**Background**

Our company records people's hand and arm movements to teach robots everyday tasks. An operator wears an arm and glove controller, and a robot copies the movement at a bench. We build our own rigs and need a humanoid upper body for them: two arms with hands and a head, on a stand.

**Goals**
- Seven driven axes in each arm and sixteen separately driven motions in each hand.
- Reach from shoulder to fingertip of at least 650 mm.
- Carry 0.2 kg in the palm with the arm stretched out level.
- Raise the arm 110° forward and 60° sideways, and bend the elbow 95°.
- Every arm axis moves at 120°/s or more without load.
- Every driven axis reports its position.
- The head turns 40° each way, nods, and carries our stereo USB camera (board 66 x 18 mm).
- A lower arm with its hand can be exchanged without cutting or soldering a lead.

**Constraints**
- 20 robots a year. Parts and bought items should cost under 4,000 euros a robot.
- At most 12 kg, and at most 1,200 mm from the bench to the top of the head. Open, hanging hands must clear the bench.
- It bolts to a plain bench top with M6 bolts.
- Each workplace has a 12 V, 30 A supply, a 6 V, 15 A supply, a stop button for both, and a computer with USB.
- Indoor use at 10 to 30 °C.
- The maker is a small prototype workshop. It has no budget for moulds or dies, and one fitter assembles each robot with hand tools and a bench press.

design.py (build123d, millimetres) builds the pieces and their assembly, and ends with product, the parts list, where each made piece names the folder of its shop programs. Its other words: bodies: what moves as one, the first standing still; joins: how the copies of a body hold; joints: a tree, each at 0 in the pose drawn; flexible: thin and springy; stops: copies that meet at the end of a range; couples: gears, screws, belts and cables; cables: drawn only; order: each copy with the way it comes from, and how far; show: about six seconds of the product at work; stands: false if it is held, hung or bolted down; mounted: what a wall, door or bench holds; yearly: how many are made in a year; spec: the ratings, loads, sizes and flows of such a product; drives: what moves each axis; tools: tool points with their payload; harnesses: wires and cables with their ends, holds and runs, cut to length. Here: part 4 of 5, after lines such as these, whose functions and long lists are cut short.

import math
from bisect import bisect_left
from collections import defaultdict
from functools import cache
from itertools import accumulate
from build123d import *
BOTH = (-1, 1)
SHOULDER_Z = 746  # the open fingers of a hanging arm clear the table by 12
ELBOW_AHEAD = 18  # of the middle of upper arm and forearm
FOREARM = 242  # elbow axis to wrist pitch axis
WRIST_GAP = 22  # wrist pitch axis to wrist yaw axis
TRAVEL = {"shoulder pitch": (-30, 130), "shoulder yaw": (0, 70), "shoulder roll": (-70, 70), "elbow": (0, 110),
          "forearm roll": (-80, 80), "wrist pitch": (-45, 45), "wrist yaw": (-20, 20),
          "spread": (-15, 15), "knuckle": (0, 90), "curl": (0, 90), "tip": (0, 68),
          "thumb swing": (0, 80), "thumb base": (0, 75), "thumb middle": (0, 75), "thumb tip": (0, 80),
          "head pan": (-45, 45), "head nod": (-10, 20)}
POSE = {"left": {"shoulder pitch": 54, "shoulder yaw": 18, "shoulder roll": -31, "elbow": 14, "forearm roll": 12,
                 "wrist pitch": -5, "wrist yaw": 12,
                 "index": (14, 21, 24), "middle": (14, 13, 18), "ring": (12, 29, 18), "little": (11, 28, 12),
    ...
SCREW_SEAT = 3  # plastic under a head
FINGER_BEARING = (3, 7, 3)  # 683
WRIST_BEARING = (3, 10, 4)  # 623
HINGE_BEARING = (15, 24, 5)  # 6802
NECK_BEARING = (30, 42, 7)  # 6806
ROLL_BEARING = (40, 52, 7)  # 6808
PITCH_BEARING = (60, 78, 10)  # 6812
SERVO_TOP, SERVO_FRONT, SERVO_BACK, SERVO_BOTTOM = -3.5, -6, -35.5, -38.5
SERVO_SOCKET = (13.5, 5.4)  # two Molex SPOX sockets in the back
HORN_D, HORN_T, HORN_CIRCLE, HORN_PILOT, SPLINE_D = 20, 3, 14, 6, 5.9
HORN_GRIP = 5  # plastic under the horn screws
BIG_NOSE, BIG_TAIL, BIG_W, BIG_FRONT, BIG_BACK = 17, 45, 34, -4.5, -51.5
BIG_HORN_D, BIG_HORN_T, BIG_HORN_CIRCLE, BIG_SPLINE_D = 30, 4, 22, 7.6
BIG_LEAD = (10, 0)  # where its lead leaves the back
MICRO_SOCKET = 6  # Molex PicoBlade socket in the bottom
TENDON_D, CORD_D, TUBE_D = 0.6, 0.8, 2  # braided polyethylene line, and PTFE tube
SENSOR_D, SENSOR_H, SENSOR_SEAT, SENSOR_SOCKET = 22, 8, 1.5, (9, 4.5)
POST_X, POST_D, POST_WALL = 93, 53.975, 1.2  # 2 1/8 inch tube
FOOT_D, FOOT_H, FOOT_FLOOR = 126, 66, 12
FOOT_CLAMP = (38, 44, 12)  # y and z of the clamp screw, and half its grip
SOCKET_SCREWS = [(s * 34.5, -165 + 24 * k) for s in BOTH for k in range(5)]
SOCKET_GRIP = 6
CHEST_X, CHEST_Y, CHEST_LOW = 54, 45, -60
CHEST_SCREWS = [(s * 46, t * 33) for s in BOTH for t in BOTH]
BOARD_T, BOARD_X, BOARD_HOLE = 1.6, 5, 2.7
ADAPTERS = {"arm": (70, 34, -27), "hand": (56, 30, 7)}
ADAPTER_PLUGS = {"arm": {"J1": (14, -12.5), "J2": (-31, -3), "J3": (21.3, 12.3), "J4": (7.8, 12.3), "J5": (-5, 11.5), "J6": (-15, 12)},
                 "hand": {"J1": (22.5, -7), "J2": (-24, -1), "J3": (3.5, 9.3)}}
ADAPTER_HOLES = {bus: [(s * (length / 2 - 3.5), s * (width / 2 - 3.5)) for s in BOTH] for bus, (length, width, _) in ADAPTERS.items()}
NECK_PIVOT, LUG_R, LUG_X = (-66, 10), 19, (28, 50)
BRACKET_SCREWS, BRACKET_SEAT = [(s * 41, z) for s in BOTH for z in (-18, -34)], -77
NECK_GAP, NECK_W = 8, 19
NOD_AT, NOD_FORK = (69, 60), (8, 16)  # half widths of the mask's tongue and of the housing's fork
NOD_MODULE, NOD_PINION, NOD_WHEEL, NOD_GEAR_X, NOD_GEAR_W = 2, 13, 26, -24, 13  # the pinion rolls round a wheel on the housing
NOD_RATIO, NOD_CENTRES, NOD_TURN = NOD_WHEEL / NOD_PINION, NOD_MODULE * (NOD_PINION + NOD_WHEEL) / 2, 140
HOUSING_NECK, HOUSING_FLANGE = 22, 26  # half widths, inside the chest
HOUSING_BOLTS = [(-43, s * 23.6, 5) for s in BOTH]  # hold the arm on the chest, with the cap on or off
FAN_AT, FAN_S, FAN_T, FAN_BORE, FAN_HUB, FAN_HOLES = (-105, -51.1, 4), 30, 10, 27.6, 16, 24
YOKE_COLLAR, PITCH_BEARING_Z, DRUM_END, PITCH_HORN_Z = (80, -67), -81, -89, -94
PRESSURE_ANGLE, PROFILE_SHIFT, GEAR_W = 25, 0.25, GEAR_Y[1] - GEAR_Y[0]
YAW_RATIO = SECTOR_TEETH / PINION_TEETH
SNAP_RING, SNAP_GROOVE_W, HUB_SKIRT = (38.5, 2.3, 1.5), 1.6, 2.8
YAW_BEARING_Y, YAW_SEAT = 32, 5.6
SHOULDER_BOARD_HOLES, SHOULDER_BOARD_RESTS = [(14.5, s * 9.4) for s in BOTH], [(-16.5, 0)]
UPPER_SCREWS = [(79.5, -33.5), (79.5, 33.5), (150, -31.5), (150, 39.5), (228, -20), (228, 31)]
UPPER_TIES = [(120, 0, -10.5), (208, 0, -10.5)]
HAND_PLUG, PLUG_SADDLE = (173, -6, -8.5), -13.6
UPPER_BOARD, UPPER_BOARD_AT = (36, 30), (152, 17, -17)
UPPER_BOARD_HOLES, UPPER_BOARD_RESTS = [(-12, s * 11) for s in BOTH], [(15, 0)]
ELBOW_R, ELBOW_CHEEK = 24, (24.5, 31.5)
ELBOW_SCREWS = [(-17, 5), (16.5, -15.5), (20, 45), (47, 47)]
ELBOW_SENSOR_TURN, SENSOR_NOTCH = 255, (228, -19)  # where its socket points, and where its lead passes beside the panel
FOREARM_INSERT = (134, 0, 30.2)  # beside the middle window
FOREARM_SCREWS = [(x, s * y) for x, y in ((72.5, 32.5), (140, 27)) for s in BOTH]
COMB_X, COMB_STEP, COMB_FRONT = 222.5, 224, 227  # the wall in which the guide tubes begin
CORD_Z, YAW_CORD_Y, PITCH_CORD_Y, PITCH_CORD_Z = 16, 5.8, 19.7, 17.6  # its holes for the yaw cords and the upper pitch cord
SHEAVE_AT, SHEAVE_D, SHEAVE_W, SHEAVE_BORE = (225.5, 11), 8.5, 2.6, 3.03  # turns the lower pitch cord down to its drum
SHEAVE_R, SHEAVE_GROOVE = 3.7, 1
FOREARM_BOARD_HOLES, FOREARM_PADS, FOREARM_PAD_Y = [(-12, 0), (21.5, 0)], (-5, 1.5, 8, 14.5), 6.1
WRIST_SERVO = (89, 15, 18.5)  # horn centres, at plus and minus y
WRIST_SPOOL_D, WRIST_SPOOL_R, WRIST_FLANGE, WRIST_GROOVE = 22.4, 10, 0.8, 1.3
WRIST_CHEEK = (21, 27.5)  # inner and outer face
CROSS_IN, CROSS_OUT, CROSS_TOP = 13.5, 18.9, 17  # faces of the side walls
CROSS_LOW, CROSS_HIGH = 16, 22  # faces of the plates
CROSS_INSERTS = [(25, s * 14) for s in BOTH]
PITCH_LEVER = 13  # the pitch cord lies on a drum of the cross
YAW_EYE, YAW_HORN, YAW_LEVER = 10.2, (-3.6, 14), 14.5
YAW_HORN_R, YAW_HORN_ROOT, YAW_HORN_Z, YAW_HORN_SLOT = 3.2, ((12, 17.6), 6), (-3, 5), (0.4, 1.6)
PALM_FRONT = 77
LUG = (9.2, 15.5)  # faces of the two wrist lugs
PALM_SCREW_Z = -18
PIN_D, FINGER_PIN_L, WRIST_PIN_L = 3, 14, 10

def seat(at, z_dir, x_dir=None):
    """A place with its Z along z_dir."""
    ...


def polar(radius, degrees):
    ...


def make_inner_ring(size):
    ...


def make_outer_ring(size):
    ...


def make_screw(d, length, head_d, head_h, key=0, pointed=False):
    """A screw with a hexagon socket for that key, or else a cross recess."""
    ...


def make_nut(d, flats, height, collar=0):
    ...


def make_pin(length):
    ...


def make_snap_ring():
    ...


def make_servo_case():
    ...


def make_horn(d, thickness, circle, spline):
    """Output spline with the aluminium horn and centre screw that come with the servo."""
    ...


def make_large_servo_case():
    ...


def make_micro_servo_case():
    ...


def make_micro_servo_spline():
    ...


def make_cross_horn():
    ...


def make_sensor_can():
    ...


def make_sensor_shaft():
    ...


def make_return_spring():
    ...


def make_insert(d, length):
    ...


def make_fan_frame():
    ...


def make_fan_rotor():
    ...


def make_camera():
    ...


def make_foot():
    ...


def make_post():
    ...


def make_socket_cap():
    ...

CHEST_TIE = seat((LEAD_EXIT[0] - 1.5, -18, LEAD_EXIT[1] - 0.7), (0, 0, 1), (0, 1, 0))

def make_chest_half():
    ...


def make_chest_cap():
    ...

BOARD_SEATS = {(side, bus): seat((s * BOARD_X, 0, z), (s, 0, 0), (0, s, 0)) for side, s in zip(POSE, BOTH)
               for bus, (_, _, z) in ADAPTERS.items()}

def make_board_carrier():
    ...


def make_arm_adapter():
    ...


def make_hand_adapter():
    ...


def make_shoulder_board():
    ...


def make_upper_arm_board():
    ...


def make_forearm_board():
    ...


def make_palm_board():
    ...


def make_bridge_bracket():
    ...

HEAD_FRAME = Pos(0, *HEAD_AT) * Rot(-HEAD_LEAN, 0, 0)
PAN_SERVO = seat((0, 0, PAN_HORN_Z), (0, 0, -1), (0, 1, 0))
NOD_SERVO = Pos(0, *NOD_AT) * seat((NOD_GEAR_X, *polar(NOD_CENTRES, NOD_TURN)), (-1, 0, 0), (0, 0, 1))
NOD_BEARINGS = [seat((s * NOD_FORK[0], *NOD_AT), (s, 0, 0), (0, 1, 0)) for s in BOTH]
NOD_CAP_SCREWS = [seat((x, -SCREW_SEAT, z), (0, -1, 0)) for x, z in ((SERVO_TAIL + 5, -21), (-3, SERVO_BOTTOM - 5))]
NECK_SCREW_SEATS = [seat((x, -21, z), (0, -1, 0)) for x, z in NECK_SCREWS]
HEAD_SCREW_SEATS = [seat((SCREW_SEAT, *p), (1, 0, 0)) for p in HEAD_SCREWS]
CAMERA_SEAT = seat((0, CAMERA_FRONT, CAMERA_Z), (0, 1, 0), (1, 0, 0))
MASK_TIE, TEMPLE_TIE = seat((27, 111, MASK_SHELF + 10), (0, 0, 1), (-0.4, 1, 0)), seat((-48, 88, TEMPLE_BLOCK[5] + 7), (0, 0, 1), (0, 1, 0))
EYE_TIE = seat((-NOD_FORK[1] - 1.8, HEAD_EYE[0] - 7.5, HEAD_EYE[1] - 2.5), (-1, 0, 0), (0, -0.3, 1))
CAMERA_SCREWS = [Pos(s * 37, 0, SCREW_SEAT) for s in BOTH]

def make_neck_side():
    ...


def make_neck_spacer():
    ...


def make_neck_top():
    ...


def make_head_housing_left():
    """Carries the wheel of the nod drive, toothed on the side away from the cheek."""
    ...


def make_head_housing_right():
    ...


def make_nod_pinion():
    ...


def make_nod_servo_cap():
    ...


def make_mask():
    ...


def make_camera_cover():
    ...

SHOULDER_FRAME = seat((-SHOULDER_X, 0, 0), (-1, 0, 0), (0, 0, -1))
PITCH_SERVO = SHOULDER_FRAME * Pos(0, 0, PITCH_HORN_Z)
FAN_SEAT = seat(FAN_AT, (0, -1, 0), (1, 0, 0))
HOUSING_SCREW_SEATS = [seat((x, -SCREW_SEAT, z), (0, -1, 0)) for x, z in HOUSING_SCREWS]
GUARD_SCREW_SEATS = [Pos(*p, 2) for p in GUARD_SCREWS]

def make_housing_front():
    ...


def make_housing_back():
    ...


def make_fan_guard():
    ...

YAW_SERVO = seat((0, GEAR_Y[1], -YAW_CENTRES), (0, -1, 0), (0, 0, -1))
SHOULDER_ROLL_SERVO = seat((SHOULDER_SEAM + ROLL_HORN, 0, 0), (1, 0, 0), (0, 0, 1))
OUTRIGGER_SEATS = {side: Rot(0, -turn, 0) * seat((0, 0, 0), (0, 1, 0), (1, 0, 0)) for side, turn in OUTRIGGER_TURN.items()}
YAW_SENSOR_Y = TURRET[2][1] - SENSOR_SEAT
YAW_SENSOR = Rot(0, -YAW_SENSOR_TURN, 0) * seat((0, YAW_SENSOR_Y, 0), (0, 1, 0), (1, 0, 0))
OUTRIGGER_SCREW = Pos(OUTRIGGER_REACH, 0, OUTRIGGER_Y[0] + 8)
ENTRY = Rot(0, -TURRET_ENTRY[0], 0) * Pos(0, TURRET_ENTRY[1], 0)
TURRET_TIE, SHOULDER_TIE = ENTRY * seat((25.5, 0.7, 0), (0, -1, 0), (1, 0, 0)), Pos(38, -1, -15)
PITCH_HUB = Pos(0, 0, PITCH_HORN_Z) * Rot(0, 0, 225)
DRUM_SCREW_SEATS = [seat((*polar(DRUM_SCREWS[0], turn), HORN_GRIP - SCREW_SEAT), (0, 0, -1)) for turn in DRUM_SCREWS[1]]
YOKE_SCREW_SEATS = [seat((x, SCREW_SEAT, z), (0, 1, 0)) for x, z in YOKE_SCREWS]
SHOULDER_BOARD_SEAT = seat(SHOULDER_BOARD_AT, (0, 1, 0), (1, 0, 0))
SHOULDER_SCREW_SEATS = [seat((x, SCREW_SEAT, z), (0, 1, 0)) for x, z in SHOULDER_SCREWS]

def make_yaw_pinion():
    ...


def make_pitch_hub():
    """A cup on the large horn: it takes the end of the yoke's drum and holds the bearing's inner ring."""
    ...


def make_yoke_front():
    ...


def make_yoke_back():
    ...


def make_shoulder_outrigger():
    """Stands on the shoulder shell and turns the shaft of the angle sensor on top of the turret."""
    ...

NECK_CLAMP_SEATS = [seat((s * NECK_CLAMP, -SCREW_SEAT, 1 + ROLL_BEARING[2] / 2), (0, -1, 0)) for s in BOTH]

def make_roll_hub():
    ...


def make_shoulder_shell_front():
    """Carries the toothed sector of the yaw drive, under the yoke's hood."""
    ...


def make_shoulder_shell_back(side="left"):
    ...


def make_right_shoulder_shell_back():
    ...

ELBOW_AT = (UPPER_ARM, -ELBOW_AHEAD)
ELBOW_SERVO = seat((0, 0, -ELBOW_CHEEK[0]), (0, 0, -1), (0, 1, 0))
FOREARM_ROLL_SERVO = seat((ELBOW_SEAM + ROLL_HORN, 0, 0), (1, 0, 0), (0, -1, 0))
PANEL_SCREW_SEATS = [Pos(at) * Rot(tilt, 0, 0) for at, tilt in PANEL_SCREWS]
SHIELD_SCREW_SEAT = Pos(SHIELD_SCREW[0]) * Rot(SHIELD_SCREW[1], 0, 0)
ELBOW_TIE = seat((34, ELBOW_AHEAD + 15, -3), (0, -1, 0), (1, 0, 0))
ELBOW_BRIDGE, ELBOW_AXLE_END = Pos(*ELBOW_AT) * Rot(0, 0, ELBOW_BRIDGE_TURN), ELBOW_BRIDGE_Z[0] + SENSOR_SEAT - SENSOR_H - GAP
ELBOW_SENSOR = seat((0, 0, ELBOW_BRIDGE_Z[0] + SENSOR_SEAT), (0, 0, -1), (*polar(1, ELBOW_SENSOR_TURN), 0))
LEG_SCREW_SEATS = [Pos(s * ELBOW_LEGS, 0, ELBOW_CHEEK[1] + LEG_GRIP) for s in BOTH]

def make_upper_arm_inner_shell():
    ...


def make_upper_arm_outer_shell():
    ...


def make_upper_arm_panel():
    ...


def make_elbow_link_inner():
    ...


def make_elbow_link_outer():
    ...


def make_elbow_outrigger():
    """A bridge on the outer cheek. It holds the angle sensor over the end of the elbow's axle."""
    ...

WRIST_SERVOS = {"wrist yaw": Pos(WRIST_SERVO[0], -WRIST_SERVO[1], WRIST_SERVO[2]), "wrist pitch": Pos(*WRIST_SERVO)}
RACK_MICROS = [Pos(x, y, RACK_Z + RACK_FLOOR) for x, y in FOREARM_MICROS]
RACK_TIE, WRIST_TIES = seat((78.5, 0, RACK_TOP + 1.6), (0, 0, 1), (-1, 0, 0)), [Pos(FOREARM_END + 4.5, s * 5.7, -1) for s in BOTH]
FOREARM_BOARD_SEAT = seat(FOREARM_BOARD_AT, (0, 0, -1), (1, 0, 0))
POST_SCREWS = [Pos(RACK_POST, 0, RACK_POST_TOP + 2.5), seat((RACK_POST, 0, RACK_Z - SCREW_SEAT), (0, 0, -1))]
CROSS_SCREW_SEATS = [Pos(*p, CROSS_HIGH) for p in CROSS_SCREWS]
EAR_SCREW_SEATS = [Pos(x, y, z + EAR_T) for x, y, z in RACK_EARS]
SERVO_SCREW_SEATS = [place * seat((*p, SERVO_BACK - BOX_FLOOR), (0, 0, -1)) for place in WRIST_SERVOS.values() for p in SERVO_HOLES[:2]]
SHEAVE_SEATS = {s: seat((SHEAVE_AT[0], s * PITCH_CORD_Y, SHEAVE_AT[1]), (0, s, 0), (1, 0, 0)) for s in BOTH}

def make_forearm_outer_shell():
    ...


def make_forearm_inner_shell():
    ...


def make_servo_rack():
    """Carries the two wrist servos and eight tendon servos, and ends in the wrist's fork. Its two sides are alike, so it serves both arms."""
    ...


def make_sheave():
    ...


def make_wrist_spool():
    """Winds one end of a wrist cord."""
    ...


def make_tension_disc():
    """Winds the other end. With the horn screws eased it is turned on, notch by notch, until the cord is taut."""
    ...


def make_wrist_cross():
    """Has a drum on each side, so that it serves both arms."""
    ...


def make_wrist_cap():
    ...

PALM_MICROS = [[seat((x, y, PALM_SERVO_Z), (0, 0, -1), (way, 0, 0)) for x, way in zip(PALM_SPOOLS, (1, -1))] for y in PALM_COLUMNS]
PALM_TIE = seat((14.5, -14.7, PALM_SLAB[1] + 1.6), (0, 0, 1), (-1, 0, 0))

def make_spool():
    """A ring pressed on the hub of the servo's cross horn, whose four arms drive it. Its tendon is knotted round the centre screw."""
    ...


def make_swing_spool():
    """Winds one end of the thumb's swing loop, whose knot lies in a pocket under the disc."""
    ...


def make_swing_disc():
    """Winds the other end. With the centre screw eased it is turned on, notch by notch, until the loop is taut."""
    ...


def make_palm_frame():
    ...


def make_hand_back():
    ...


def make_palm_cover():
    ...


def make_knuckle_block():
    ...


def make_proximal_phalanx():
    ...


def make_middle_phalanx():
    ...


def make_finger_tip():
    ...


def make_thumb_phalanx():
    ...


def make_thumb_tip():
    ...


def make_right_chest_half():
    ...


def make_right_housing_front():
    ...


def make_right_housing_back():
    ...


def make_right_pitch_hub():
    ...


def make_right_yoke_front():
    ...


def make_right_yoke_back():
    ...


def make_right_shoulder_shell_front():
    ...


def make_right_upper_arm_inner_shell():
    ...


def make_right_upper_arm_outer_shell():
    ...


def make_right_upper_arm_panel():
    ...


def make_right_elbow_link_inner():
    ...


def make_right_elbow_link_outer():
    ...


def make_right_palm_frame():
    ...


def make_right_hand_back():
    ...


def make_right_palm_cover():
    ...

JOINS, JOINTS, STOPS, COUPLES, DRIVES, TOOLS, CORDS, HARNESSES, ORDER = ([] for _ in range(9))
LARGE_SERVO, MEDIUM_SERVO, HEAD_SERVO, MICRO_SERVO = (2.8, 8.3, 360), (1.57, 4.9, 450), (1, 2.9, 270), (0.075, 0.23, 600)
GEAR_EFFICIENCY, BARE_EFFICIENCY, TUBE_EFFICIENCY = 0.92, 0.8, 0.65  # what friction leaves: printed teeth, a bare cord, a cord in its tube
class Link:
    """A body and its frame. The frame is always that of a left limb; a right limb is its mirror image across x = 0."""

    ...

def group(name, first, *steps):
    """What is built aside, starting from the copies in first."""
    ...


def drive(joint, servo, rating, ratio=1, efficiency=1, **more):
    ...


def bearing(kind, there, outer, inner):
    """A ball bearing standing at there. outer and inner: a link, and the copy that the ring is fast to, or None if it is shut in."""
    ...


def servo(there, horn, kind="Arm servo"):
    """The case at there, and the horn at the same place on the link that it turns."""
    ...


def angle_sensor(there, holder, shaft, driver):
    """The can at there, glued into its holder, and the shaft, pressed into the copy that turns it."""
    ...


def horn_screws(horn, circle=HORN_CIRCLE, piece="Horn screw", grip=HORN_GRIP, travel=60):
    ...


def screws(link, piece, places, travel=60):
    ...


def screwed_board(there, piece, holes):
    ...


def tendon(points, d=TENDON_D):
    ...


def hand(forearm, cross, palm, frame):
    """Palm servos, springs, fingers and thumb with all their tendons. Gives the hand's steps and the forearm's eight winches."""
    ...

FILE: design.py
def wrist_and_hand(forearm):
    """The rack with its ten servos, the wrist and the hand. Gives the rack's group, the steps after it, and the links of wrist and palm."""
    side = forearm.side
    cross = forearm.axis("wrist pitch", Pos(FOREARM, 0, 0), (0, 1, 0))
    palm = cross.axis("wrist yaw", Pos(WRIST_GAP, 0, 0), (0, 0, -1))
    rack, yoke, cap, frame = forearm.put("Servo rack"), cross.put("Wrist cross"), cross.put("Wrist cap"), palm.put_handed("palm frame")
    TOOLS.append({"on": frame, "at": palm.point(PALM_FRONT, 0, PALM_SCREW_Z), "payload_kg": 0.2})
    hand_steps, winches = hand(forearm, cross, palm, frame)
    rack_steps, nuts, axles, pins, lugs = [], [], [], [], []
    for s, plate in zip(BOTH, (yoke, cap)):
        cheek = seat((0, s * WRIST_CHEEK[0], 0), (0, s, 0), (1, 0, 0))
        there = cross.at(cheek)
        rack_steps.append(there.step([forearm.put("Wrist bearing outer ring", Pos(FOREARM, 0, 0) * cheek),
                                      there.put("Wrist bearing inner ring")], (0, 0, -1), 8))
        JOINS.append([rack_steps[-1]["put"][0], rack, "press"])
        nuts.append(there.step(there.put("Nut", Pos(0, 0, CROSS_IN + 0.6 - WRIST_CHEEK[0]) * Rot(0, 0, 90)), (-1, 0, 0), 20))
        axles.append(screws(there, "Axle screw", [Pos(0, 0, WRIST_BEARING[2])], 20))
        pin = cross.put("Wrist pin", seat((WRIST_GAP, 0, s * (CROSS_LOW - WRIST_PIN_L / 2)), (0, 0, s)))
        JOINS.append([pin, plate, "press"])
        there = palm.at(seat((0, 0, s * (LUG[1] - WRIST_BEARING[2])), (0, 0, s)))
        pivot = group(f"{side} yaw pivot {len(pins) + 1}", bearing("Wrist", there, (palm, frame), (cross, pin)), there.step(pin, (0, 0, 1), 10))
        pins.append(cross.step(pivot, (0, 0, -s), 10))
    ends, grooves = [], {-1: WRIST_FLANGE + WRIST_GROOVE / 2, 1: HORN_GRIP - WRIST_FLANGE - WRIST_GROOVE / 2}
    for (joint, place), lever in zip(WRIST_SERVOS.items(), (YAW_LEVER, PITCH_LEVER)):
        spool = forearm.hinge(f"{side} {joint} spool", place, (0, 0, 1))
        unit = servo(forearm.at(place), spool)
        ends.append({s: spool.through((0, 0, HORN_GRIP)) + forearm.at(place).through((-5.4, 0, HORN_GRIP), (-WRIST_SPOOL_R, 0, z))
                     for s, z in grooves.items()})
        COUPLES.append({"follows": f"{side} {joint} spool", "drive": f"{side} {joint}", "ratio": lever / WRIST_SPOOL_R, "cable": True})
        drive(f"{side} {joint}", unit, MEDIUM_SERVO, lever / WRIST_SPOOL_R, BARE_EFFICIENCY)
        winches.append(group(f"{side} {joint} winch", unit, *[spool.step(spool.put(piece), (0, 0, 1)) for piece in ("Wrist spool", "Tension disc")],
                             horn_screws(spool)))
    x, y, z = WRIST_SERVO
    for s in BOTH:
        wound = lambda v: forearm.through(*[(x + a, v + s * b, z + grooves[s]) for a, b in (polar(WRIST_SPOOL_R, turn) for turn in (150, 120, 90))],
                                          (x + 8, v + s * WRIST_SPOOL_R, z + grooves[s]))
        comb = lambda v, w: forearm.through((COMB_X - 1, v, w), (COMB_FRONT - 1, v, w), (COMB_FRONT + 0.5, v, w - 0.5))
        round_about = lambda link, centre, radius, turns: link.through(*[(centre[0] + u, PITCH_CORD_Y, centre[1] + v)
                                                                         for u, v in (polar(radius, turn) for turn in turns)])
        if s > 0:  # over the sheave, and round the underside of the drum
            way = round_about(forearm, SHEAVE_AT, SHEAVE_R, (87, 60, 30, 0)) + round_about(forearm, (FOREARM, 0), PITCH_LEVER, (180, 210))
        else:  # through its own hole, and onto the top of the drum
            way = comb(PITCH_CORD_Y, PITCH_CORD_Z) + round_about(forearm, (FOREARM, 0), PITCH_LEVER, (75,))
        tendon(ends[1][s] + wound(y) + way + round_about(cross, (0, 0), PITCH_LEVER, range(-120, 1, 30) if s > 0 else (45, 20, 0)), CORD_D)
        horn = palm.at(Pos(YAW_HORN[0], s * YAW_HORN[1], 0))
        pin = horn.put("Horn pin", Pos(0, 0, YAW_HORN_Z[0]))
        JOINS.append([pin, frame, "press"])
        lugs.append(horn.step(pin, (0, 0, 1), 20))
        eye = [(*polar((PIN_D + CORD_D) / 2, turn), sum(YAW_HORN_SLOT) / 2) for turn in range(-100, 161, 50)]
        tendon(ends[0][s] + wound(-y) + comb(s * YAW_CORD_Y, CORD_Z)
               + cross.through((-1, s * YAW_EYE, 0.8), (0.6, s * YAW_EYE, 0), (3.4, s * YAW_EYE, 0)) + horn.through(*eye), CORD_D)
    idler = forearm.hinge(f"{side} wrist sheave", SHEAVE_SEATS[1], (0, 0, 1))
    pin = forearm.put("Wrist pin", SHEAVE_SEATS[1] * Pos(0, 0, -WRIST_PIN_L / 2))
    JOINS.append([pin, rack, "press"])
    sheave_steps = [forearm.step(idler.put("Sheave"), (1, 0, 0)), idler.step(pin, (0, 0, 1), 15)]
    inserts = [cross.put("Brass insert", Pos(*p, CROSS_HIGH)) for p in CROSS_INSERTS]
    JOINS.extend([insert, cap, "press"] for insert in inserts)
    whole_hand, lid = group(f"{side} hand", frame, *lugs, *hand_steps), group(f"{side} wrist cap", cap, pins[1],
                                                                              cross.step(inserts, (0, 0, 1), 10))
    wrist = group(f"{side} wrist", yoke, pins[0], *nuts)
    wrist = group(f"{side} wrist and hand", whole_hand, cross.step(wrist, (0, 0, -1), 50), cross.step(lid, (0, 0, 1)),
                  screws(cross, "Small screw", CROSS_SCREW_SEATS))
    rack = group(f"{side} servo rack", rack, *rack_steps, *[forearm.step(unit, (0, 0, 1), 50) for unit in winches],
                 screws(forearm, "Servo screw", SERVO_SCREW_SEATS, 15), *sheave_steps,
                 *screwed_board(forearm.at(FOREARM_BOARD_SEAT), "Forearm board", FOREARM_BOARD_HOLES))
    return rack, [forearm.step(wrist, (1, 0, 0)), *axles], cross, palm


# Free lengths of the leads, from plug to hold to plug
LEAD_LENGTHS = {
    "pitch lead": [36], "fan lead": [122], "arm trunk": [127, 200, 83], "hand trunk": [148, 200, 110, 88, 46],
    "yaw lead": [128], "yaw sensor lead": [75], "roll lead": [48], "upper arm trunk": [38, 92, 46],
    "lower arm leads": [35, 100, 116, 145, 72, 65, 65, 122],
    "hand lead": [26, 152, 64, 75], "palm lead": [31, 65, 30],
    **{f"forearm servo lead {k + 1}": [(50, 28, 19, 30)[k % 4]] for k in range(8)}, **{f"palm servo lead {k + 1}": [16] for k in range(8)},
    "arm supply": [799, 44], "arm USB": [845, 44], "hand supply": [836, 44], "hand USB": [854, 44],
    "pan lead": [145, 80, 165, 170], "nod lead": [78], "camera cable": [95, 275, 845],
}
LOOP_AT, RIGHT_LOOP = {"left": (-125, -84, -82), "right": (-150, -100, -150)}, 310  # the right shoulder's leads hang lower
LEAD_LENGTHS |= {f"right {name}": [LEAD_LENGTHS[name][0], RIGHT_LOOP, *LEAD_LENGTHS[name][2:]] for name in ("arm trunk", "hand trunk")}
BUS_COLOURS, HEAD_COLOURS = ("black", "red", "white"), ("brown", "red", "orange")
LOWER_ARM_PINS = {"elbow": (1, 9, 6), "twist": (2, 10, 7), "wave": (3, 11, 8), "flex": (4, 12, 15), "sensor": (5, 13, 16)}  # ground, rail, signal
PAIR = 2.3  # arm trunk and hand trunk lie this far to each side of their common way
LARGE_AMPS, MEDIUM_AMPS, HEAD_AMPS, MICRO_AMPS, SENSOR_AMPS, FAN_AMPS = 2.7, 1.3, 0.9, 0.33, 0.02, 0.07  # at lasting torque; both head servos at work


def socket(link, copy, kind, *at):
    return {"on": copy, "by": kind, "at": link.point(*at), "out": link.way(0, 0, -1), "row": link.way(0, link.flip, 0),
            "keyed": "one bus: any plug fits any servo"}


def servo_socket(link, copy, s):
    return socket(link, copy, "SPOX 3", SERVO_SOCKET[0], s * SERVO_SOCKET[1], SERVO_BACK)


def sensor_socket(link, copy):
    x, z = SENSOR_SOCKET
    return socket(link.at(seat((x, 0, z), (-1, 0, 0), (0, 0, 1))), copy, "SPOX 3", 0, 0, 0)


def header(board, ref, **more):
    return {"board": board, "ref": ref, "keyed": "labelled; no 12 V plug fits a 6 V socket", **more}


def tie(link, copy, place, aside=0, **more):
    there = link.at(place)
    return {"tie": copy, "at": there.point(0, aside, 0), "along": there.way(1, 0, 0), **more}


def bus_wires(a, b, amps, rail, gauge=22, colours=BUS_COLOURS, pins=(1, 2, 3)):
    """Ground, rail and, where there is a third colour, the signal; pins are those at a."""
    return [[net, f"{a}.{pins[k]}", f"{b}.{k + 1}", f"AWG{size} silicone {colour}", round(current, 2)]
            for k, (net, size, current, colour) in enumerate(zip(("GND", rail, "BUS"), (gauge, gauge, max(gauge, 22)), (amps, amps, 0.01), colours))]


def harness(name, after, ends, runs, wires=(), cover=None, **more):
    """runs: names of ends, holds and points in the order in which the fitter meets them."""
    lengths, holds, laid = iter(LEAD_LENGTHS.get(name) or LEAD_LENGTHS[name.partition(" ")[2]]), {}, []
    for run in runs:
        via = []
        for item in run:
            if isinstance(item, dict):
                key = next((k for k, hold in holds.items() if hold is item), f"hold {len(holds) + 1}")
                holds[key], item = item, key
            via += [item, None] if isinstance(item, str) else [item]
        via = [next(lengths) if item is None else item for item in via[:-1]]
        laid.append({"via": via, "cover": cover} if cover else via)
    HARNESSES.append({"name": name, "after": after, "ends": ends, "holds": holds, "runs": laid, "wires": list(wires), **more})


def lead(name, after, start, way, end, amps, rail, gauge=22, colours=BUS_COLOURS, cover=None):
    """A lead from plug to plug, with a wire for each colour."""
    harness(name, after, {"a": start, "b": end}, [["a", *way, "b"]], bus_wires("a", "b", amps, rail, gauge, colours), cover)

def wire_arm(chest, yoke, shoulder, upper, elbow, forearm, boards):
    side = chest.side
    arm_board, hand_board = boards[side, "arm"], boards[side, "hand"]
    cradle, turret, ball = chest.find("chest half"), yoke.find("yoke back"), shoulder.find("shoulder shell front")
    sleeve, knuckle, rack = upper.find("upper arm inner shell"), elbow.find("elbow link inner"), forearm.find("Servo rack")
    places = [yoke.at(YAW_SERVO), shoulder.at(SHOULDER_ROLL_SERVO), elbow.at(Pos(0, ELBOW_AHEAD, 0) * FOREARM_ROLL_SERVO),
              elbow.at(ELBOW_SERVO), *[forearm.at(place) for place in WRIST_SERVOS.values()]]
    cases = [copy for link in (yoke, shoulder, elbow, forearm) for copy in link.copies("Arm servo case")]
    yaw, roll, twist, bend, wave, flex = ([servo_socket(place, case, s) for s in BOTH] for place, case in zip(places, cases))

    def to_turret(s):
        """Out of the socket's back, round the shoulder in a free loop, and into the turret."""
        x, _, z = CHEST_TIE.position + (s * PAIR, 0, 0)
        entry = yoke.at(ENTRY)
        return [*chest.points((-44, -16 - s * PAIR, -56), (-60, -8 - s * PAIR, -61), (-78, -2 - s * PAIR, -61)),
                tie(chest, cradle, CHEST_TIE, -s * PAIR),
                *chest.points((x, -42, z), (x - 4, -66, z - 3), Vector(LOOP_AT[side]) + (0, 0, s * PAIR)), entry.point(42, 8, s * PAIR),
                tie(yoke, turret, TURRET_TIE * Pos(0, 0, 0.7), s * PAIR), entry.point(12, 0, s * PAIR), entry.point(2, -7, s * PAIR),
                entry.point(-1, -16, s * PAIR)]

    def into_upper_arm(s):
        """Past the roll servo's nose and through the hub's slot."""
        y = s * PAIR
        return [tie(shoulder, ball, SHOULDER_TIE, y, after=ball), shoulder.point(66, y, -14), upper.point(88, y, -11),
                tie(upper, sleeve, Pos(UPPER_TIES[0]), y, after=sleeve)]

    def hand_plug(way, **more):
        return {"on": sleeve, "by": "Mini-Fit 2x2", "at": upper.point(*HAND_PLUG), "out": upper.way(way, 0, 0), "row": upper.way(0, 1, 0), **more}

    def over_elbow(y):
        return upper.points((234, y - 7, 6), (252, y - 15, 15.5))

    def into_forearm(s):
        """Through the second hub's slot to a tie on the forearm's axis, before the wrist servos."""
        return [tie(elbow, knuckle, ELBOW_TIE, s * PAIR, after=knuckle), elbow.point(58, ELBOW_AHEAD + 14, s * PAIR),
                forearm.point(68, 7, 2 + s * PAIR), tie(forearm, rack, RACK_TIE * Pos(0, 0, (1 + s) * 2))]

    pitch, fan = ({"on": chest.copies(piece)[side == "right"], "by": "lead", "at": chest.at(place).point(*at),
                   "out": chest.at(place).way(0, 0, -1)}
                  for piece, place, at in (("Large servo case", PITCH_SERVO, (*BIG_LEAD, BIG_BACK)),
                                           ("Fan frame", FAN_SEAT, (6, 0, -FAN_T))))
    lead(f"{side} pitch lead", f"@{side} shoulder", pitch, [], header(arm_board, "J4"), LARGE_AMPS, "VM_PITCH", 20)
    lead(f"{side} fan lead", fan["on"], fan, chest.points((-88, -26, 3), (-70, -19, 0), (-51, -18.8, 0), (-42, -12, 0)),
         header(arm_board, "J6", after=f"@{side} shoulder"), FAN_AMPS, "VM_FAN", 28, BUS_COLOURS[:2])

    # the 12 V trunk runs over the shoulder board to the upper arm board; each servo has its own fuse there, and its own lead
    first, second, laid = shoulder.find("Shoulder board"), upper.find("Upper arm board"), f"@{side} shoulder roll drive"
    channel = lambda x: yoke.points((x, 42.6, -35), (x, 34, -45), (x, 29, -55))
    threaded = {"after": f"@{side} yaw drive", "fitted_in_place": True}
    inner, outer = ("J3", "J4")[::chest.flip]
    lead(f"{side} arm trunk", laid, header(arm_board, "J3", fitted_in_place=True), [*to_turret(-1), shoulder.point(0, 12, 0)], header(first, "J1"),
         6 * MEDIUM_AMPS + 2 * SENSOR_AMPS, "VM_CHAIN", 18)
    lead(f"{side} yaw lead", laid, header(first, inner), [*yoke.points((0, 34, -3), (-2, 42.3, -12)), *channel(-2)], yaw[0] | threaded,
         MEDIUM_AMPS + SENSOR_AMPS, f"VM_{inner}")
    lead(f"{side} roll lead", laid, header(first, outer), shoulder.points((-8, -4, 9), (2, 0, 14), (14, -5, 13.5)), roll[1], MEDIUM_AMPS, f"VM_{outer}")
    lead(f"{side} upper arm trunk", laid, header(first, "J2"),
         [*shoulder.points((14, 3, -4), (24, 3, -13)), *into_upper_arm(1), *upper.points((131, 4, -2), (135, 10, 9))],
         header(second, "J1", after=second, fitted_in_place=True), 4 * MEDIUM_AMPS + SENSOR_AMPS, "VM_CHAIN", 18)
    lead(f"{side} yaw sensor lead", yoke.find("Angle sensor can"), sensor_socket(yoke.at(YAW_SENSOR), yoke.find("Angle sensor can")),
         [*yoke.points((3.5, 58, -23), (2, 48, -27)), *channel(2)], yaw[1] | threaded, SENSOR_AMPS, f"VM_{inner}")
    lead(f"{side} hand trunk", f"@{side} shoulder roll drive", header(hand_board, "J3", fitted_in_place=True),
         [*chest.points((-32, -12, 0), (-32, -27, -22), (-32, -22, -42)), *to_turret(1), *shoulder.points((3, 20, -6), (12, -4, -12), (24, -6, -15)),
          *into_upper_arm(-1)], hand_plug(-1, after=sleeve, fitted_in_place=True), 16 * MICRO_AMPS, "VM", 18)

    # below the upper arm board: two leads to the elbow link, two to the wrist servos, one to the elbow's sensor
    fork, can = tie(upper, sleeve, Pos(UPPER_TIES[1]) * Pos(0, 0, 1), 1.7 * PAIR, after=second), upper.find("Angle sensor can")
    to_wrist = into_forearm(-1)
    harness(f"{side} lower arm leads", f"@{side} forearm roll drive",
            {"a": header(second, "J2", after=f"@{side} elbow"), "elbow": bend[0], "twist": twist[1],
             "wave": wave[0] | {"after": f"@{side} wrist pitch winch"}, "flex": flex[1] | {"after": f"@{side} wrist pitch winch"},
             "sensor": sensor_socket(upper.at(ELBOW_BRIDGE * ELBOW_SENSOR), can) | {"after": f"@{side} elbow outrigger"}},
            [["a", fork], [fork, *over_elbow(6), elbow.point(-9, 7, 16.5), "elbow"],
             [fork, *over_elbow(-2), *elbow.points((2, -7, 17), (14, -3, 13), (14.5, 2, -1)), "twist"],
             [fork, *over_elbow(2), *elbow.points((1, 1, 15), (12, 8, 14), (15, 17, 2), (17, 30, -5)), *to_wrist],
             [to_wrist[-1], *forearm.points((88, 0, -6), (88.5, 0, -21), (94, -11, -27)), "wave"],
             [to_wrist[-1], *forearm.points((91, 0, -4), (92.5, 0, -21), (96, 11, -27)), "flex"],
             [fork, *upper.points((222, -12, 10), (*SENSOR_NOTCH, 27), (244, -36, 42), (266, -42, 49)), "sensor"]],
            [wire for end, pins in LOWER_ARM_PINS.items()
             for wire in (bus_wires("a", end, SENSOR_AMPS, "VM_SENSOR", colours=("black", "brown", "grey"), pins=pins) if end == "sensor"
                          else bus_wires("a", end, MEDIUM_AMPS, f"VM_{end.upper()}", 24, pins=pins))])
    lead(f"{side} hand lead", f"@{side} forearm roll drive",
         hand_plug(1, mates=f"{side} hand trunk.b", after=f"@{side} elbow", fitted_in_place=True),
         [tie(upper, sleeve, Pos(UPPER_TIES[1]), -PAIR, after=sleeve), *over_elbow(-6), *elbow.points((4, -10, 17), (17, 4, 17), (18, 22, 10), (19, 30, 2)),
          *into_forearm(1), *forearm.points((98, 0, 1), (116, 0, -17))],
         header(forearm.find("Forearm board"), "J9", after=forearm.find("Forearm board")), 16 * MICRO_AMPS, "VM", 18)

    # each adapter's supply and USB cable go down inside the post, and out under the foot
    base = chest.at(Pos(-POST_X, 0, -SHOULDER_Z))
    supplies = {"arm": (LARGE_AMPS + 6 * MEDIUM_AMPS + HEAD_AMPS + FAN_AMPS, "red"), "hand": (16 * MICRO_AMPS, "blue")}
    for k, (bus, ref) in enumerate((bus, ref) for bus in ADAPTERS for ref in ("J1", "J2")):
        y, x = -chest.flip * ADAPTER_PLUGS[bus][ref][0], 6.4 * k - 9.6
        lane, first = 5 + math.copysign(4 + 2.5 * k, y), [(-31.5, y, -12)] if bus == "hand" else [(-26, 0.85 * y, -33)] * (ref == "J2")
        way = [*chest.points(*first, (-36, 0.4 * y, -45), (-48, lane, -66), (-70, lane, -66), (-POST_X + 10, lane, -80)),
               *base.points((x, lane, 300), (x, 4, 30)),
               {"by": "glue", "on": chest.copies("Foot")[side == "right"], "at": base.point(x, -45, 6.6), "along": base.way(0, -1, 0)}]
        start, end = header(boards[side, bus], ref), {"by": "open", "at": base.point(x, -FOOT_D / 2 - 25, 5), "out": base.way(0, 1, 0)}
        if ref == "J1":
            amps, colour = supplies[bus]
            lead(f"{side} {bus} supply", "@boards", start, way, end, amps, "VIN", 16, ("black", colour), "braid")
        else:
            harness(f"{side} {bus} USB", "@boards", {"a": start, "b": end}, [["a", *way, "b"]], cables=[usb_cable(3)])


def wire_hand(forearm, cross, palm):
    """Each micro servo has its own lead, soldered to a board behind its own fuse. The palm's board plugs into the forearm's."""
    side, hub, small = forearm.side, forearm.find("Forearm board"), palm.find("Palm board")
    for k, (place, case) in enumerate(zip([RACK_MICROS[k] for k in (4, 5, 6, 7, 0, 1, 2, 3)], forearm.copies("Micro servo case"))):
        n = 1 + (k if side == "left" else (k + 4) % 8)
        lead(f"{side} forearm servo lead {k + 1}", hub, header(hub, f"J{n}"), [], socket(forearm.at(place), case, "PicoBlade 3", MICRO_SOCKET, 0, 0),
             MICRO_AMPS, f"VM{n}", 28)
    for k, (place, case) in enumerate(zip([place for pair in PALM_MICROS for place in pair], palm.copies("Micro servo case"))):
        n = 1 + (k if side == "left" else 6 - k + 2 * (k % 2))
        lead(f"{side} palm servo lead {k + 1}", small, header(small, f"J{n}"), [], socket(palm.at(place), case, "PicoBlade 3", MICRO_SOCKET, 0, 0),
             MICRO_AMPS, f"VM{n}", 28)
    way = [palm.point(29, -2, 13), tie(palm, palm.find("palm frame"), PALM_TIE), palm.point(0, -7, 5), cross.point(2, -3, -2),
           tie(forearm, forearm.find("Servo rack"), WRIST_TIES[0], after=f"@{side} wrist and hand"), forearm.point(215, -5.5, -1)]
    lead(f"{side} palm lead", small, header(small, "J9", out=palm.way(-1, 0, 0.3)), way, header(hub, "J10", after=f"@{side} wrist and hand"),
         8 * MICRO_AMPS, "VM_PALM", 24)


def usb_cable(d):
    cores = zip(("VBUS", "USB_D-", "USB_D+", "GND"), ("red", "white", "green", "black"))
    return {"kind": "4x0.08 screened flex USB cable, black", "d": d, "from": "a", "to": "b",
            "cores": [[net, str(pin), str(pin), colour, 0.2] for pin, (net, colour) in enumerate(cores, 1)]}


def wire_head(chest, head, face, boards):
    pan, nod = ([servo_socket(link.at(place), link.find("Head servo case"), s) for s in BOTH]
                for link, place in ((head, PAN_SERVO), (face, HEAD_FRAME * NOD_SERVO)))
    way = [*chest.points((-22, 0, -6), (-22, -12, 12), (-12, -20, 26), (0, -26, 38)),
           tie(chest, "Neck side-1", seat((1.6 - NECK_GAP / 2, -3, 97.5), (1, 0, 0), (0, 0.3, 1)), after="Neck side-1"),
           *chest.points((-4, 10, 114), (-22, 14, 126)), tie(head, "Head housing left-1", EYE_TIE, after="@head"),
           *head.points((-38, 26, 20), (-46, 15, 60)), tie(face, "Mask-1", TEMPLE_TIE, after="@head"),
           *face.points((-45, 99, 268), (-32, 86, 283), (-23, 63, 260), (-7, 56, 228))]
    # it is plugged into the adapter first; its other plug comes up through the chest cap, and goes into the open top of the head housing
    lead("head pan lead", "@boards", header(boards["left", "arm"], "J5"), way, pan[0] | {"after": "@head"}, HEAD_AMPS, "VM_HEAD", 24,
         HEAD_COLOURS, "twisted")
    lead("head nod lead", "@head", pan[1], [head.point(9, 12, 76), head.point(24, 22, 94)], nod[0], HEAD_AMPS / 2, "VM_HEAD", 24,
         HEAD_COLOURS, "twisted")
    ends = {"a": socket(face.at(CAMERA_SEAT * Rot(0, 0, 90)), "Camera-1", "JST ZH 4", 0, 0, -12),
            "b": {"by": "open", "at": [72, -110, 4], "out": [0, 0, 1]}}
    way = [*face.points((6, 138, 244), (26, 134, 250), (34, 128, 264), (22, 128, 248)), tie(face, "Mask-1", MASK_TIE),
           *chest.points((37, 80, 238), (36, 45, 236), (32, 16, 219), (31, -10, 167), (19, -32, 112)),
           tie(chest, "Neck side-2", seat((NECK_GAP / 2 - 2, -42, 75), (1, 0, 0), (0, 0.25, 1)), after="@head"),
           *chest.points((1, -52, 14), (8, -60, -20), (34, -72, -98), (59, -85, -169), (63, -92, -279), (67, -98, -383))]
    # it is led out through the brow and plugged in before the camera is seated
    harness("head camera cable", "Nod servo cap-1", ends, [["a", *way, "b"]], cables=[usb_cable(3.6)])


def roll_joint(name, case, horn):
    """Servo, hub, ring bearing and snap ring, built aside."""
    unit, hub = servo(case, horn), horn.put("Roll hub")
    rings = bearing("Roll", case.at(Pos(0, 0, 1)), (case, None), (horn, hub))
    lock = horn.put("Snap ring", Pos(0, 0, 1 - SNAP_RING[2]))
    JOINS.append([lock, hub, "snap"])
    drive(name, unit, MEDIUM_SERVO)
    hub = group(name + " hub", hub, horn.step(rings, (0, 0, -1)), horn.step(lock, (0, 0, -1), 10))
    return group(name + " drive", unit, horn.step(hub, (0, 0, 1)), horn_screws(horn))


def arm(chest):
    """One arm from its shoulder housing on. Gives the shoulder's group, the steps that follow it, and the arm's links."""
    side = chest.side
    yoke = chest.axis("shoulder pitch", SHOULDER_FRAME, (0, 0, -1))
    shoulder = yoke.axis("shoulder yaw", Pos(), (0, -1, 0))
    upper = shoulder.axis("shoulder roll", Pos(), (1, 0, 0))
    elbow = upper.axis("elbow", Pos(*ELBOW_AT), (0, 0, -1))
    forearm = elbow.axis("forearm roll", Pos(0, ELBOW_AHEAD, 0), (1, 0, 0))
    housing = [chest.put_handed(f"shoulder housing {end}") for end in ("front", "back")]
    cheeks = [yoke.put_handed(f"yoke {end}") for end in ("front", "back")]
    shell = [shoulder.put_handed(f"shoulder shell {end}") for end in ("front", "back")]
    sleeve = [upper.put_handed(f"upper arm {end} shell") for end in ("inner", "outer")]
    knuckle = [elbow.put_handed(f"elbow link {end}") for end in ("inner", "outer")]
    cuff = [forearm.put(f"Forearm {end} shell") for end in ("inner", "outer")]

    # shoulder shell round the roll servo
    roll = roll_joint(f"{side} shoulder roll", shoulder.at(SHOULDER_ROLL_SERVO), upper.at(SHOULDER_ROLL_SERVO))
    seats = [shoulder.at(seat((0, s * YAW_BEARING_Y, 0), (0, s, 0))) for s in BOTH]
    ball = group(f"{side} shoulder shell", shell[0], *screwed_board(shoulder.at(SHOULDER_BOARD_SEAT), "Shoulder board", SHOULDER_BOARD_HOLES),
                 shoulder.step(roll, (0, 1, 0), 80), shoulder.step(shell[1], (0, 1, 0), 60),
                 screws(shoulder, "Shell screw", SHOULDER_SCREW_SEATS),
                 screws(shoulder.at(SHOULDER_ROLL_SERVO), "Small screw", NECK_CLAMP_SEATS),
                 *[there.step(bearing("Hinge", there, (shoulder, a), (yoke, b)), (0, 0, 1)) for there, a, b in zip(seats, shell, cheeks)])

    # yoke round the yaw servo, on the pitch servo
    pinion = yoke.hinge(f"{side} yaw pinion", YAW_SERVO, (0, 0, 1), -YAW_RATIO * POSE[side]["shoulder yaw"])
    unit, wheel = servo(yoke.at(YAW_SERVO), pinion), pinion.put("Yaw pinion")
    COUPLES.append({"follows": f"{side} yaw pinion", "drive": f"{side} shoulder yaw", "ratio": -YAW_RATIO, "between": [wheel, shell[0]]})
    drive(f"{side} shoulder yaw", unit, MEDIUM_SERVO, YAW_RATIO, GEAR_EFFICIENCY)
    yaw = group(f"{side} yaw drive", unit, pinion.step(wheel, (0, 0, 1)),
                horn_screws(pinion, piece="Pinion screw", grip=GEAR_W))
    horn = yoke.at(PITCH_HUB)
    large, hub = servo(chest.at(PITCH_SERVO), horn, "Large servo"), horn.put_handed("pitch hub")
    drive(f"{side} shoulder pitch", large, LARGE_SERVO)
    pitch = group(f"{side} pitch drive", large, horn.step(hub, (0, 0, 1)), horn_screws(horn, BIG_HORN_CIRCLE))
    outrigger = shoulder.put("Shoulder outrigger", OUTRIGGER_SEATS[side])
    top = angle_sensor(yoke.at(YAW_SENSOR), cheeks[1], shoulder.at(OUTRIGGER_SEATS[side] * Pos(0, 0, YAW_SENSOR_Y)), outrigger)
    rings = bearing("Pitch", yoke.at(Pos(0, 0, PITCH_BEARING_Z)), (chest, None), (yoke, None))
    inside = group(f"{side} yoke", cheeks[0], yoke.step(yaw, (0, 1, 0), 80), yoke.step(ball, (0, 1, 0), 100),
                   yoke.step(cheeks[1], (0, 1, 0), 60),
                   screws(yoke, "Shell screw", YOKE_SCREW_SEATS), yoke.step(top, (0, 1, 0)), yoke.step(outrigger, (0, 1, 0)),
                   screws(shoulder, "Long screw", [OUTRIGGER_SEATS[side] * OUTRIGGER_SCREW]), yoke.step(rings, (0, 0, -1)),
                   yoke.step(pitch, (0, 0, -1)),
                   screws(horn, "Shell screw", DRUM_SCREW_SEATS, 70))

    # housing with its fan
    window = chest.at(FAN_SEAT)
    fan = [window.put("Fan frame", Pos(0, 0, -FAN_T)), window.hinge(f"{side} fan", Pos(0, 0, -FAN_T), (0, 0, 1)).put("Fan rotor")]
    back = group(f"{side} housing back", housing[1], window.step(fan, (0, 0, 1)), window.step(window.put("Fan guard"), (0, 0, 1)),
                 screws(window, "Short screw", GUARD_SCREW_SEATS))
    whole = group(f"{side} shoulder", housing[0], chest.step(inside, (0, -1, 0), 120), chest.step(back, (0, -1, 0), 120),
                  screws(chest, "Shell screw", HOUSING_SCREW_SEATS))

    # elbow link round its two servos, then the shells of upper arm and forearm
    roll = roll_joint(f"{side} forearm roll", elbow.at(Pos(0, ELBOW_AHEAD, 0) * FOREARM_ROLL_SERVO), forearm.at(FOREARM_ROLL_SERVO))
    horn = upper.at(Pos(*ELBOW_AT) * ELBOW_SERVO)
    unit = servo(elbow.at(ELBOW_SERVO), horn)
    drive(f"{side} elbow", unit, MEDIUM_SERVO)
    link = group(f"{side} elbow", knuckle[0], elbow.step(unit, (0, 0, 1), 60), elbow.step(roll, (0, 0, 1), 80),
                 elbow.step(knuckle[1], (0, 0, 1), 60),
                 screws(elbow, "Small screw", [Pos(*p, SCREW_SEAT) for p in ELBOW_SCREWS]), screws(elbow, "Short screw", [SHIELD_SCREW_SEAT]),
                 screws(elbow.at(Pos(0, ELBOW_AHEAD, 0) * FOREARM_ROLL_SERVO), "Small screw", NECK_CLAMP_SEATS))
    rings = bearing("Hinge", elbow.at(Pos(0, 0, ELBOW_CHEEK[1] - HINGE_BEARING[2])), (upper, sleeve[1]), (elbow, knuckle[1]))
    bridge = upper.put("Elbow outrigger", ELBOW_BRIDGE)
    top = angle_sensor(upper.at(ELBOW_BRIDGE * ELBOW_SENSOR), bridge, elbow.at(ELBOW_SENSOR), knuckle[1])
    bridge = group(f"{side} elbow outrigger", bridge, upper.step(top, (0, 0, -1)))
    rack, wrist, cross, palm = wrist_and_hand(forearm)
    insert = forearm.put("Brass insert", Pos(FOREARM_INSERT))
    JOINS.append([insert, cuff[1], "press"])
    lid = group(f"{side} forearm cover", cuff[1], forearm.step(insert, (0, 0, 1), 10))
    steps = [upper.step(sleeve[0], (0, 0, -1), 35), *screwed_board(upper.at(Pos(UPPER_BOARD_AT)), "Upper arm board", UPPER_BOARD_HOLES),
             upper.step(link, (0, 0, 1), 80), horn_screws(horn),
             forearm.step(cuff[0], (0, 0, -1), 35), forearm.step(rack, (0, 0, 1), 60),
             screws(forearm, "Small screw", EAR_SCREW_SEATS),
             screws(forearm, "Small screw", POST_SCREWS[1:]), *wrist,
             upper.step(sleeve[1], (0, 0, 1), 60),
             screws(upper, "Shell screw", [seat((*p, -SCREW_SEAT), (0, 0, -1)) for p in UPPER_SCREWS], 35),
             upper.step(rings, (0, 0, 1)), upper.step(bridge, (0, 0, 1)), screws(upper.at(ELBOW_BRIDGE), "Leg screw", LEG_SCREW_SEATS),
             upper.step(upper.put_handed("upper arm panel"), (0, 0, 1)),
             *[screws(upper, "Small screw", [place]) for place in PANEL_SCREW_SEATS],
             forearm.step(lid, (0, 0, 1), 60),
             screws(forearm, "Small screw", [*[Pos(*p, SCREW_SEAT) for p in FOREARM_SCREWS], POST_SCREWS[0]])]
    return whole, steps, (chest, yoke, shoulder, upper, elbow, forearm, cross, palm)


def stand(chest):
    """Foot, post and chest half of one side."""
    base = Link("frame", Pos(-chest.flip * POST_X, 0, 0))
    y, z, grip = FOOT_CLAMP
    plinth, tube, cradle, cap = base.put("Foot"), base.put("Post", Pos(0, 0, FOOT_FLOOR)), chest.put_handed("chest half"), chest.put("Socket cap")
    inserts = [chest.put("Bracket insert", seat((x, -CHEST_Y, up), (0, -1, 0))) for x, up in BRACKET_SCREWS[:2]]
    anchors = [chest.put("Bracket insert", Pos(*p[:2], -HOUSING_FLANGE)) for p in HOUSING_BOLTS]
    JOINS.extend([[tube, plinth, "clamp"], [tube, cradle, "clamp"], *[[insert, cradle, "press"] for insert in inserts + anchors]])
    nuts = [chest.put("Nut", seat((SOCKET_GRIP - POST_X, *p), (1, 0, 0), (0, 1, 0))) for p in SOCKET_SCREWS]
    return group(f"{chest.side} column", plinth, base.step(tube, (0, 0, 1)),
                 base.step(base.put("Foot nut", seat((grip, y, z), (1, 0, 0), (0, 1, 0))), (1, 0, 0), 50),
                 screws(base, "Cap screw", [seat((-grip, y, z), (-1, 0, 0))], 80), chest.step(cradle, (1, 0, 0)),
                 chest.step(inserts, (0, -1, 0)), chest.step(anchors, (0, 0, 1)),
                 chest.step(nuts, (1, 0, 0), 90), chest.step(cap, (-1, 0, 0)),
                 screws(chest, "Clamp screw", [seat((-POST_X - SOCKET_GRIP, *p), (-1, 0, 0)) for p in SOCKET_SCREWS]))


def neck_and_head(chest):
    """Gives the steps that put bracket, neck and head on the chest, and the links of head housing and mask."""
    base = chest.at(HEAD_FRAME)
    head = base.hinge("head pan", Pos(), (0, 0, 1), 0, TRAVEL["head pan"])
    face = head.hinge("head nod", Pos(0, *NOD_AT), (-1, 0, 0), 0, TRAVEL["head nod"]).at(Pos(0, *NOD_AT).inverse())
    front = face.at(HEAD_FRAME.inverse())
    top, visor = chest.put("Neck top"), front.put("Mask")
    halves, cradle = [head.put(f"Head housing {side}") for side in POSE], face.at(NOD_SERVO)
    pinion = face.hinge("nod pinion", NOD_SERVO, (0, 0, 1))
    pan, nod = servo(head.at(PAN_SERVO), base.at(PAN_SERVO), "Head servo"), servo(cradle, pinion, "Head servo")
    wheel = pinion.put("Nod pinion")
    COUPLES.append({"follows": "nod pinion", "drive": "head nod", "ratio": NOD_RATIO, "between": [wheel, halves[0]], "planet": True})
    drive("head pan", pan, HEAD_SERVO)
    drive("head nod", nod, HEAD_SERVO, NOD_RATIO, GEAR_EFFICIENCY)
    nod = group("nod drive", nod, pinion.step(wheel, (0, 0, 1)), horn_screws(pinion, piece="Clamp screw", grip=NOD_GEAR_W))
    lens, seats = front.at(CAMERA_SEAT), [head.at(place * Pos(0, 0, -HINGE_BEARING[2])) for place in NOD_BEARINGS]
    visor = group("mask", visor, *[there.step(bearing("Hinge", there, (face, visor), (head, fork)), (0, 0, 1), 8)
                                   for there, fork in zip(seats, halves)],
                  cradle.step(nod, (0, -1, 0), 70), cradle.step(cradle.put("Nod servo cap"), (0, -1, 0), 70),
                  screws(cradle, "Shell screw", NOD_CAP_SCREWS), lens.step(lens.put("Camera", Pos(0, 0, -8)), (0, 0, 1)),
                  lens.step(lens.put("Camera cover"), (0, 0, 1)), screws(lens, "Small screw", CAMERA_SCREWS))
    rings = bearing("Neck", base.at(Pos(0, 0, 1)), (head, None), (chest, top))
    whole = group("head", top, base.step(rings, (0, 0, 1)), base.step(pan, (0, 0, 1)), horn_screws(base.at(PAN_SERVO), travel=100),
                  head.step(halves[0], (-1, 0, 0)),
                  {"put": [visor], "path": [head.way(HINGE_BEARING[2] + 1, 0, 0), head.way(0, -3.5, 3), head.way(0, 0, 16), head.way(0, 120, 0)]},
                  {"put": [halves[1]], "path": [head.way(NECK_BEARING[1] / 2 + 1, 0, 0), head.way(0, 0, -8), head.way(0, -120, 0)]},
                  screws(head, "Shell screw", HEAD_SCREW_SEATS, 25))
    sides = [chest.put("Neck side", seat((x, 0, 0), (1, 0, 0), (0, 1, 0))) for x in (-NECK_GAP / 2 - NECK_W, NECK_GAP / 2)]
    pivot = lambda x, way: seat((x, *NECK_PIVOT), (way, 0, 0), (0, 1, 0))
    steps = [chest.step(chest.put("Bridge bracket"), (0, -1, 0)),
             screws(chest, "Cap screw", [seat((x, BRACKET_SEAT, z), (0, -1, 0)) for x, z in BRACKET_SCREWS]),
             *[chest.step(copy, (0, 0, 1), 60) for copy in sides],
             chest.step(chest.put("Neck spacer", pivot(-NECK_GAP / 2, 1)), (0, -1, 0)),
             chest.step(chest.put("Neck nut", pivot(LUG_X[1] - 10, 1)), (1, 0, 0), 15),
             screws(chest, "Neck bolt", [pivot(8 - LUG_X[1], -1)], 100),
             chest.step(whole, (0, 0, 1), 80), screws(chest, "Shell screw", NECK_SCREW_SEATS)]
    return steps, head, front


def robot():
    chests = [Link("frame", Pos(0, 0, SHOULDER_Z), side) for side in POSE]
    chest = chests[0]
    columns = [stand(link) for link in chests]
    arms = [arm(link) for link in chests]
    boards = {key: chest.put(f"{key[1].capitalize()} adapter", place) for key, place in BOARD_SEATS.items()}
    fitting = [step for key, place in BOARD_SEATS.items()
               for step in (chest.at(place).step(boards[key], (0, 0, 1)),
                            screws(chest.at(place), "Short screw", [Pos(*p, BOARD_T) for p in ADAPTER_HOLES[key[1]]]))]
    carrier = group("boards", chest.put("Board carrier"), *fitting)
    head_steps, head, face = neck_and_head(chest)
    ORDER.extend([{"put": [columns[0]]}, chest.step(columns[1], (1, 0, 0)), chest.step(carrier, (0, 0, 1), 80),
                  *[chest.step(shoulder, (0, 0, 1), 80) for shoulder, _, _ in arms],
                  *[screws(link, "Cap screw", [Pos(p) for p in HOUSING_BOLTS]) for link in chests], *[step for _, steps, _ in arms for step in steps],
                  chest.step(chest.put("Chest cap"), (0, 0, 1), 60), screws(chest, "Long screw", [Pos(*p, 8) for p in CHEST_SCREWS]),
                  *head_steps])
    for _, _, links in arms:
        wire_arm(*links[:6], boards)
        wire_hand(*links[5:])
    wire_head(chest, head, face, boards)


robot()


if __name__ == "__main__":
    foot = make_foot()
    post = make_post()
    left_chest_half = make_chest_half()
    right_chest_half = make_right_chest_half()
    socket_cap = make_socket_cap()
    chest_cap = make_chest_cap()
    board_carrier = make_board_carrier()
    arm_adapter = make_arm_adapter()
    hand_adapter = make_hand_adapter()
    shoulder_board = make_shoulder_board()
    upper_arm_board = make_upper_arm_board()
    forearm_board = make_forearm_board()
    palm_board = make_palm_board()
    bridge_bracket = make_bridge_bracket()
    neck_side = make_neck_side()
    neck_spacer = make_neck_spacer()
    left_pitch_hub = make_pitch_hub()
    right_pitch_hub = make_right_pitch_hub()
    neck_top = make_neck_top()
    head_housing_left = make_head_housing_left()
    head_housing_right = make_head_housing_right()
    nod_pinion = make_nod_pinion()
    nod_servo_cap = make_nod_servo_cap()
    mask = make_mask()
    camera_cover = make_camera_cover()
    left_shoulder_housing_front = make_housing_front()
    right_shoulder_housing_front = make_right_housing_front()
    left_shoulder_housing_back = make_housing_back()
    right_shoulder_housing_back = make_right_housing_back()
    fan_guard = make_fan_guard()

    left_yoke_front = make_yoke_front()
    right_yoke_front = make_right_yoke_front()
    left_yoke_back = make_yoke_back()
    right_yoke_back = make_right_yoke_back()
    yaw_pinion = make_yaw_pinion()
    left_shoulder_shell_front = make_shoulder_shell_front()
    right_shoulder_shell_front = make_right_shoulder_shell_front()
    left_shoulder_shell_back = make_shoulder_shell_back()
    right_shoulder_shell_back = make_right_shoulder_shell_back()
    shoulder_outrigger = make_shoulder_outrigger()
    roll_hub = make_roll_hub()
    left_upper_arm_inner_shell = make_upper_arm_inner_shell()
    right_upper_arm_inner_shell = make_right_upper_arm_inner_shell()
    left_upper_arm_outer_shell = make_upper_arm_outer_shell()
    right_upper_arm_outer_shell = make_right_upper_arm_outer_shell()
    left_upper_arm_panel = make_upper_arm_panel()
    right_upper_arm_panel = make_right_upper_arm_panel()
    left_elbow_link_inner = make_elbow_link_inner()
    right_elbow_link_inner = make_right_elbow_link_inner()
    left_elbow_link_outer = make_elbow_link_outer()
    right_elbow_link_outer = make_right_elbow_link_outer()
    elbow_outrigger = make_elbow_outrigger()
    forearm_inner_shell = make_forearm_inner_shell()
    forearm_outer_shell = make_forearm_outer_shell()
    servo_rack = make_servo_rack()
    sheave = make_sheave()
    wrist_spool = make_wrist_spool()
    tension_disc = make_tension_disc()
    wrist_cross = make_wrist_cross()
    wrist_cap = make_wrist_cap()
    left_palm_frame = make_palm_frame()
    right_palm_frame = make_right_palm_frame()
    left_hand_back = make_hand_back()
    right_hand_back = make_right_hand_back()
    left_palm_cover = make_palm_cover()
    right_palm_cover = make_right_palm_cover()
    tendon_spool = make_spool()
    swing_spool = make_swing_spool()
    swing_disc = make_swing_disc()
    knuckle_block = make_knuckle_block()
    proximal_phalanx = make_proximal_phalanx()
    middle_phalanx = make_middle_phalanx()
    finger_tip = make_finger_tip()
    thumb_phalanx = make_thumb_phalanx()
    thumb_tip = make_thumb_tip()
    return_spring = make_return_spring()
    large_servo_case = make_large_servo_case()
    large_servo_horn = make_horn(BIG_HORN_D, BIG_HORN_T, BIG_HORN_CIRCLE, BIG_SPLINE_D)
    arm_servo_case = make_servo_case()
    arm_servo_horn = make_horn(HORN_D, HORN_T, HORN_CIRCLE, SPLINE_D)
    head_servo_case = make_servo_case()
    head_servo_horn = make_horn(HORN_D, HORN_T, HORN_CIRCLE, SPLINE_D)
    micro_servo_case = make_micro_servo_case()
    micro_servo_spline = make_micro_servo_spline()
    cross_horn = make_cross_horn()
    angle_sensor_can = make_sensor_can()
    angle_sensor_shaft = make_sensor_shaft()
    fan_frame = make_fan_frame()
    fan_rotor = make_fan_rotor()
    camera = make_camera()
    finger_bearing_outer_ring = make_outer_ring(FINGER_BEARING)
    finger_bearing_inner_ring = make_inner_ring(FINGER_BEARING)
    wrist_bearing_outer_ring = make_outer_ring(WRIST_BEARING)
    wrist_bearing_inner_ring = make_inner_ring(WRIST_BEARING)
    hinge_bearing_outer_ring = make_outer_ring(HINGE_BEARING)
    hinge_bearing_inner_ring = make_inner_ring(HINGE_BEARING)
    neck_bearing_outer_ring = make_outer_ring(NECK_BEARING)
    neck_bearing_inner_ring = make_inner_ring(NECK_BEARING)
    roll_bearing_outer_ring = make_outer_ring(ROLL_BEARING)
    roll_bearing_inner_ring = make_inner_ring(ROLL_BEARING)
    pitch_bearing_outer_ring = make_outer_ring(PITCH_BEARING)
    pitch_bearing_inner_ring = make_inner_ring(PITCH_BEARING)
    finger_pin = make_pin(FINGER_PIN_L)
    wrist_pin = make_pin(WRIST_PIN_L)
    horn_pin = make_pin(YAW_HORN_Z[1] - YAW_HORN_Z[0])
    snap_ring = make_snap_ring()
    brass_insert = make_insert(2, 3)
    bracket_insert = make_insert(4, 8)
    tendon_screw = make_screw(2, 4, 4, 1.6)
    servo_screw = make_screw(2, 6, 4, 1.6)
    swing_screw = make_screw(2, 8, 4, 1.6)
    horn_screw = make_screw(3, 8, 5.7, 1.65, key=2)
    axle_screw = make_screw(3, 12, 5.7, 1.65, key=2)
    pinion_screw = make_screw(3, 20, 5.7, 1.65, key=2)
    clamp_screw = make_screw(3, 16, 5.5, 3, key=2.5)
    nut = make_nut(3, 5.5, 2.4)
    cap_screw = make_screw(4, 40, 7, 4, key=3)
    foot_nut = make_nut(4, 7, 3.2)
    neck_bolt = make_screw(5, 90, 8.5, 5, key=4)
    neck_nut = make_nut(5, 8, 4.7, collar=1.5)
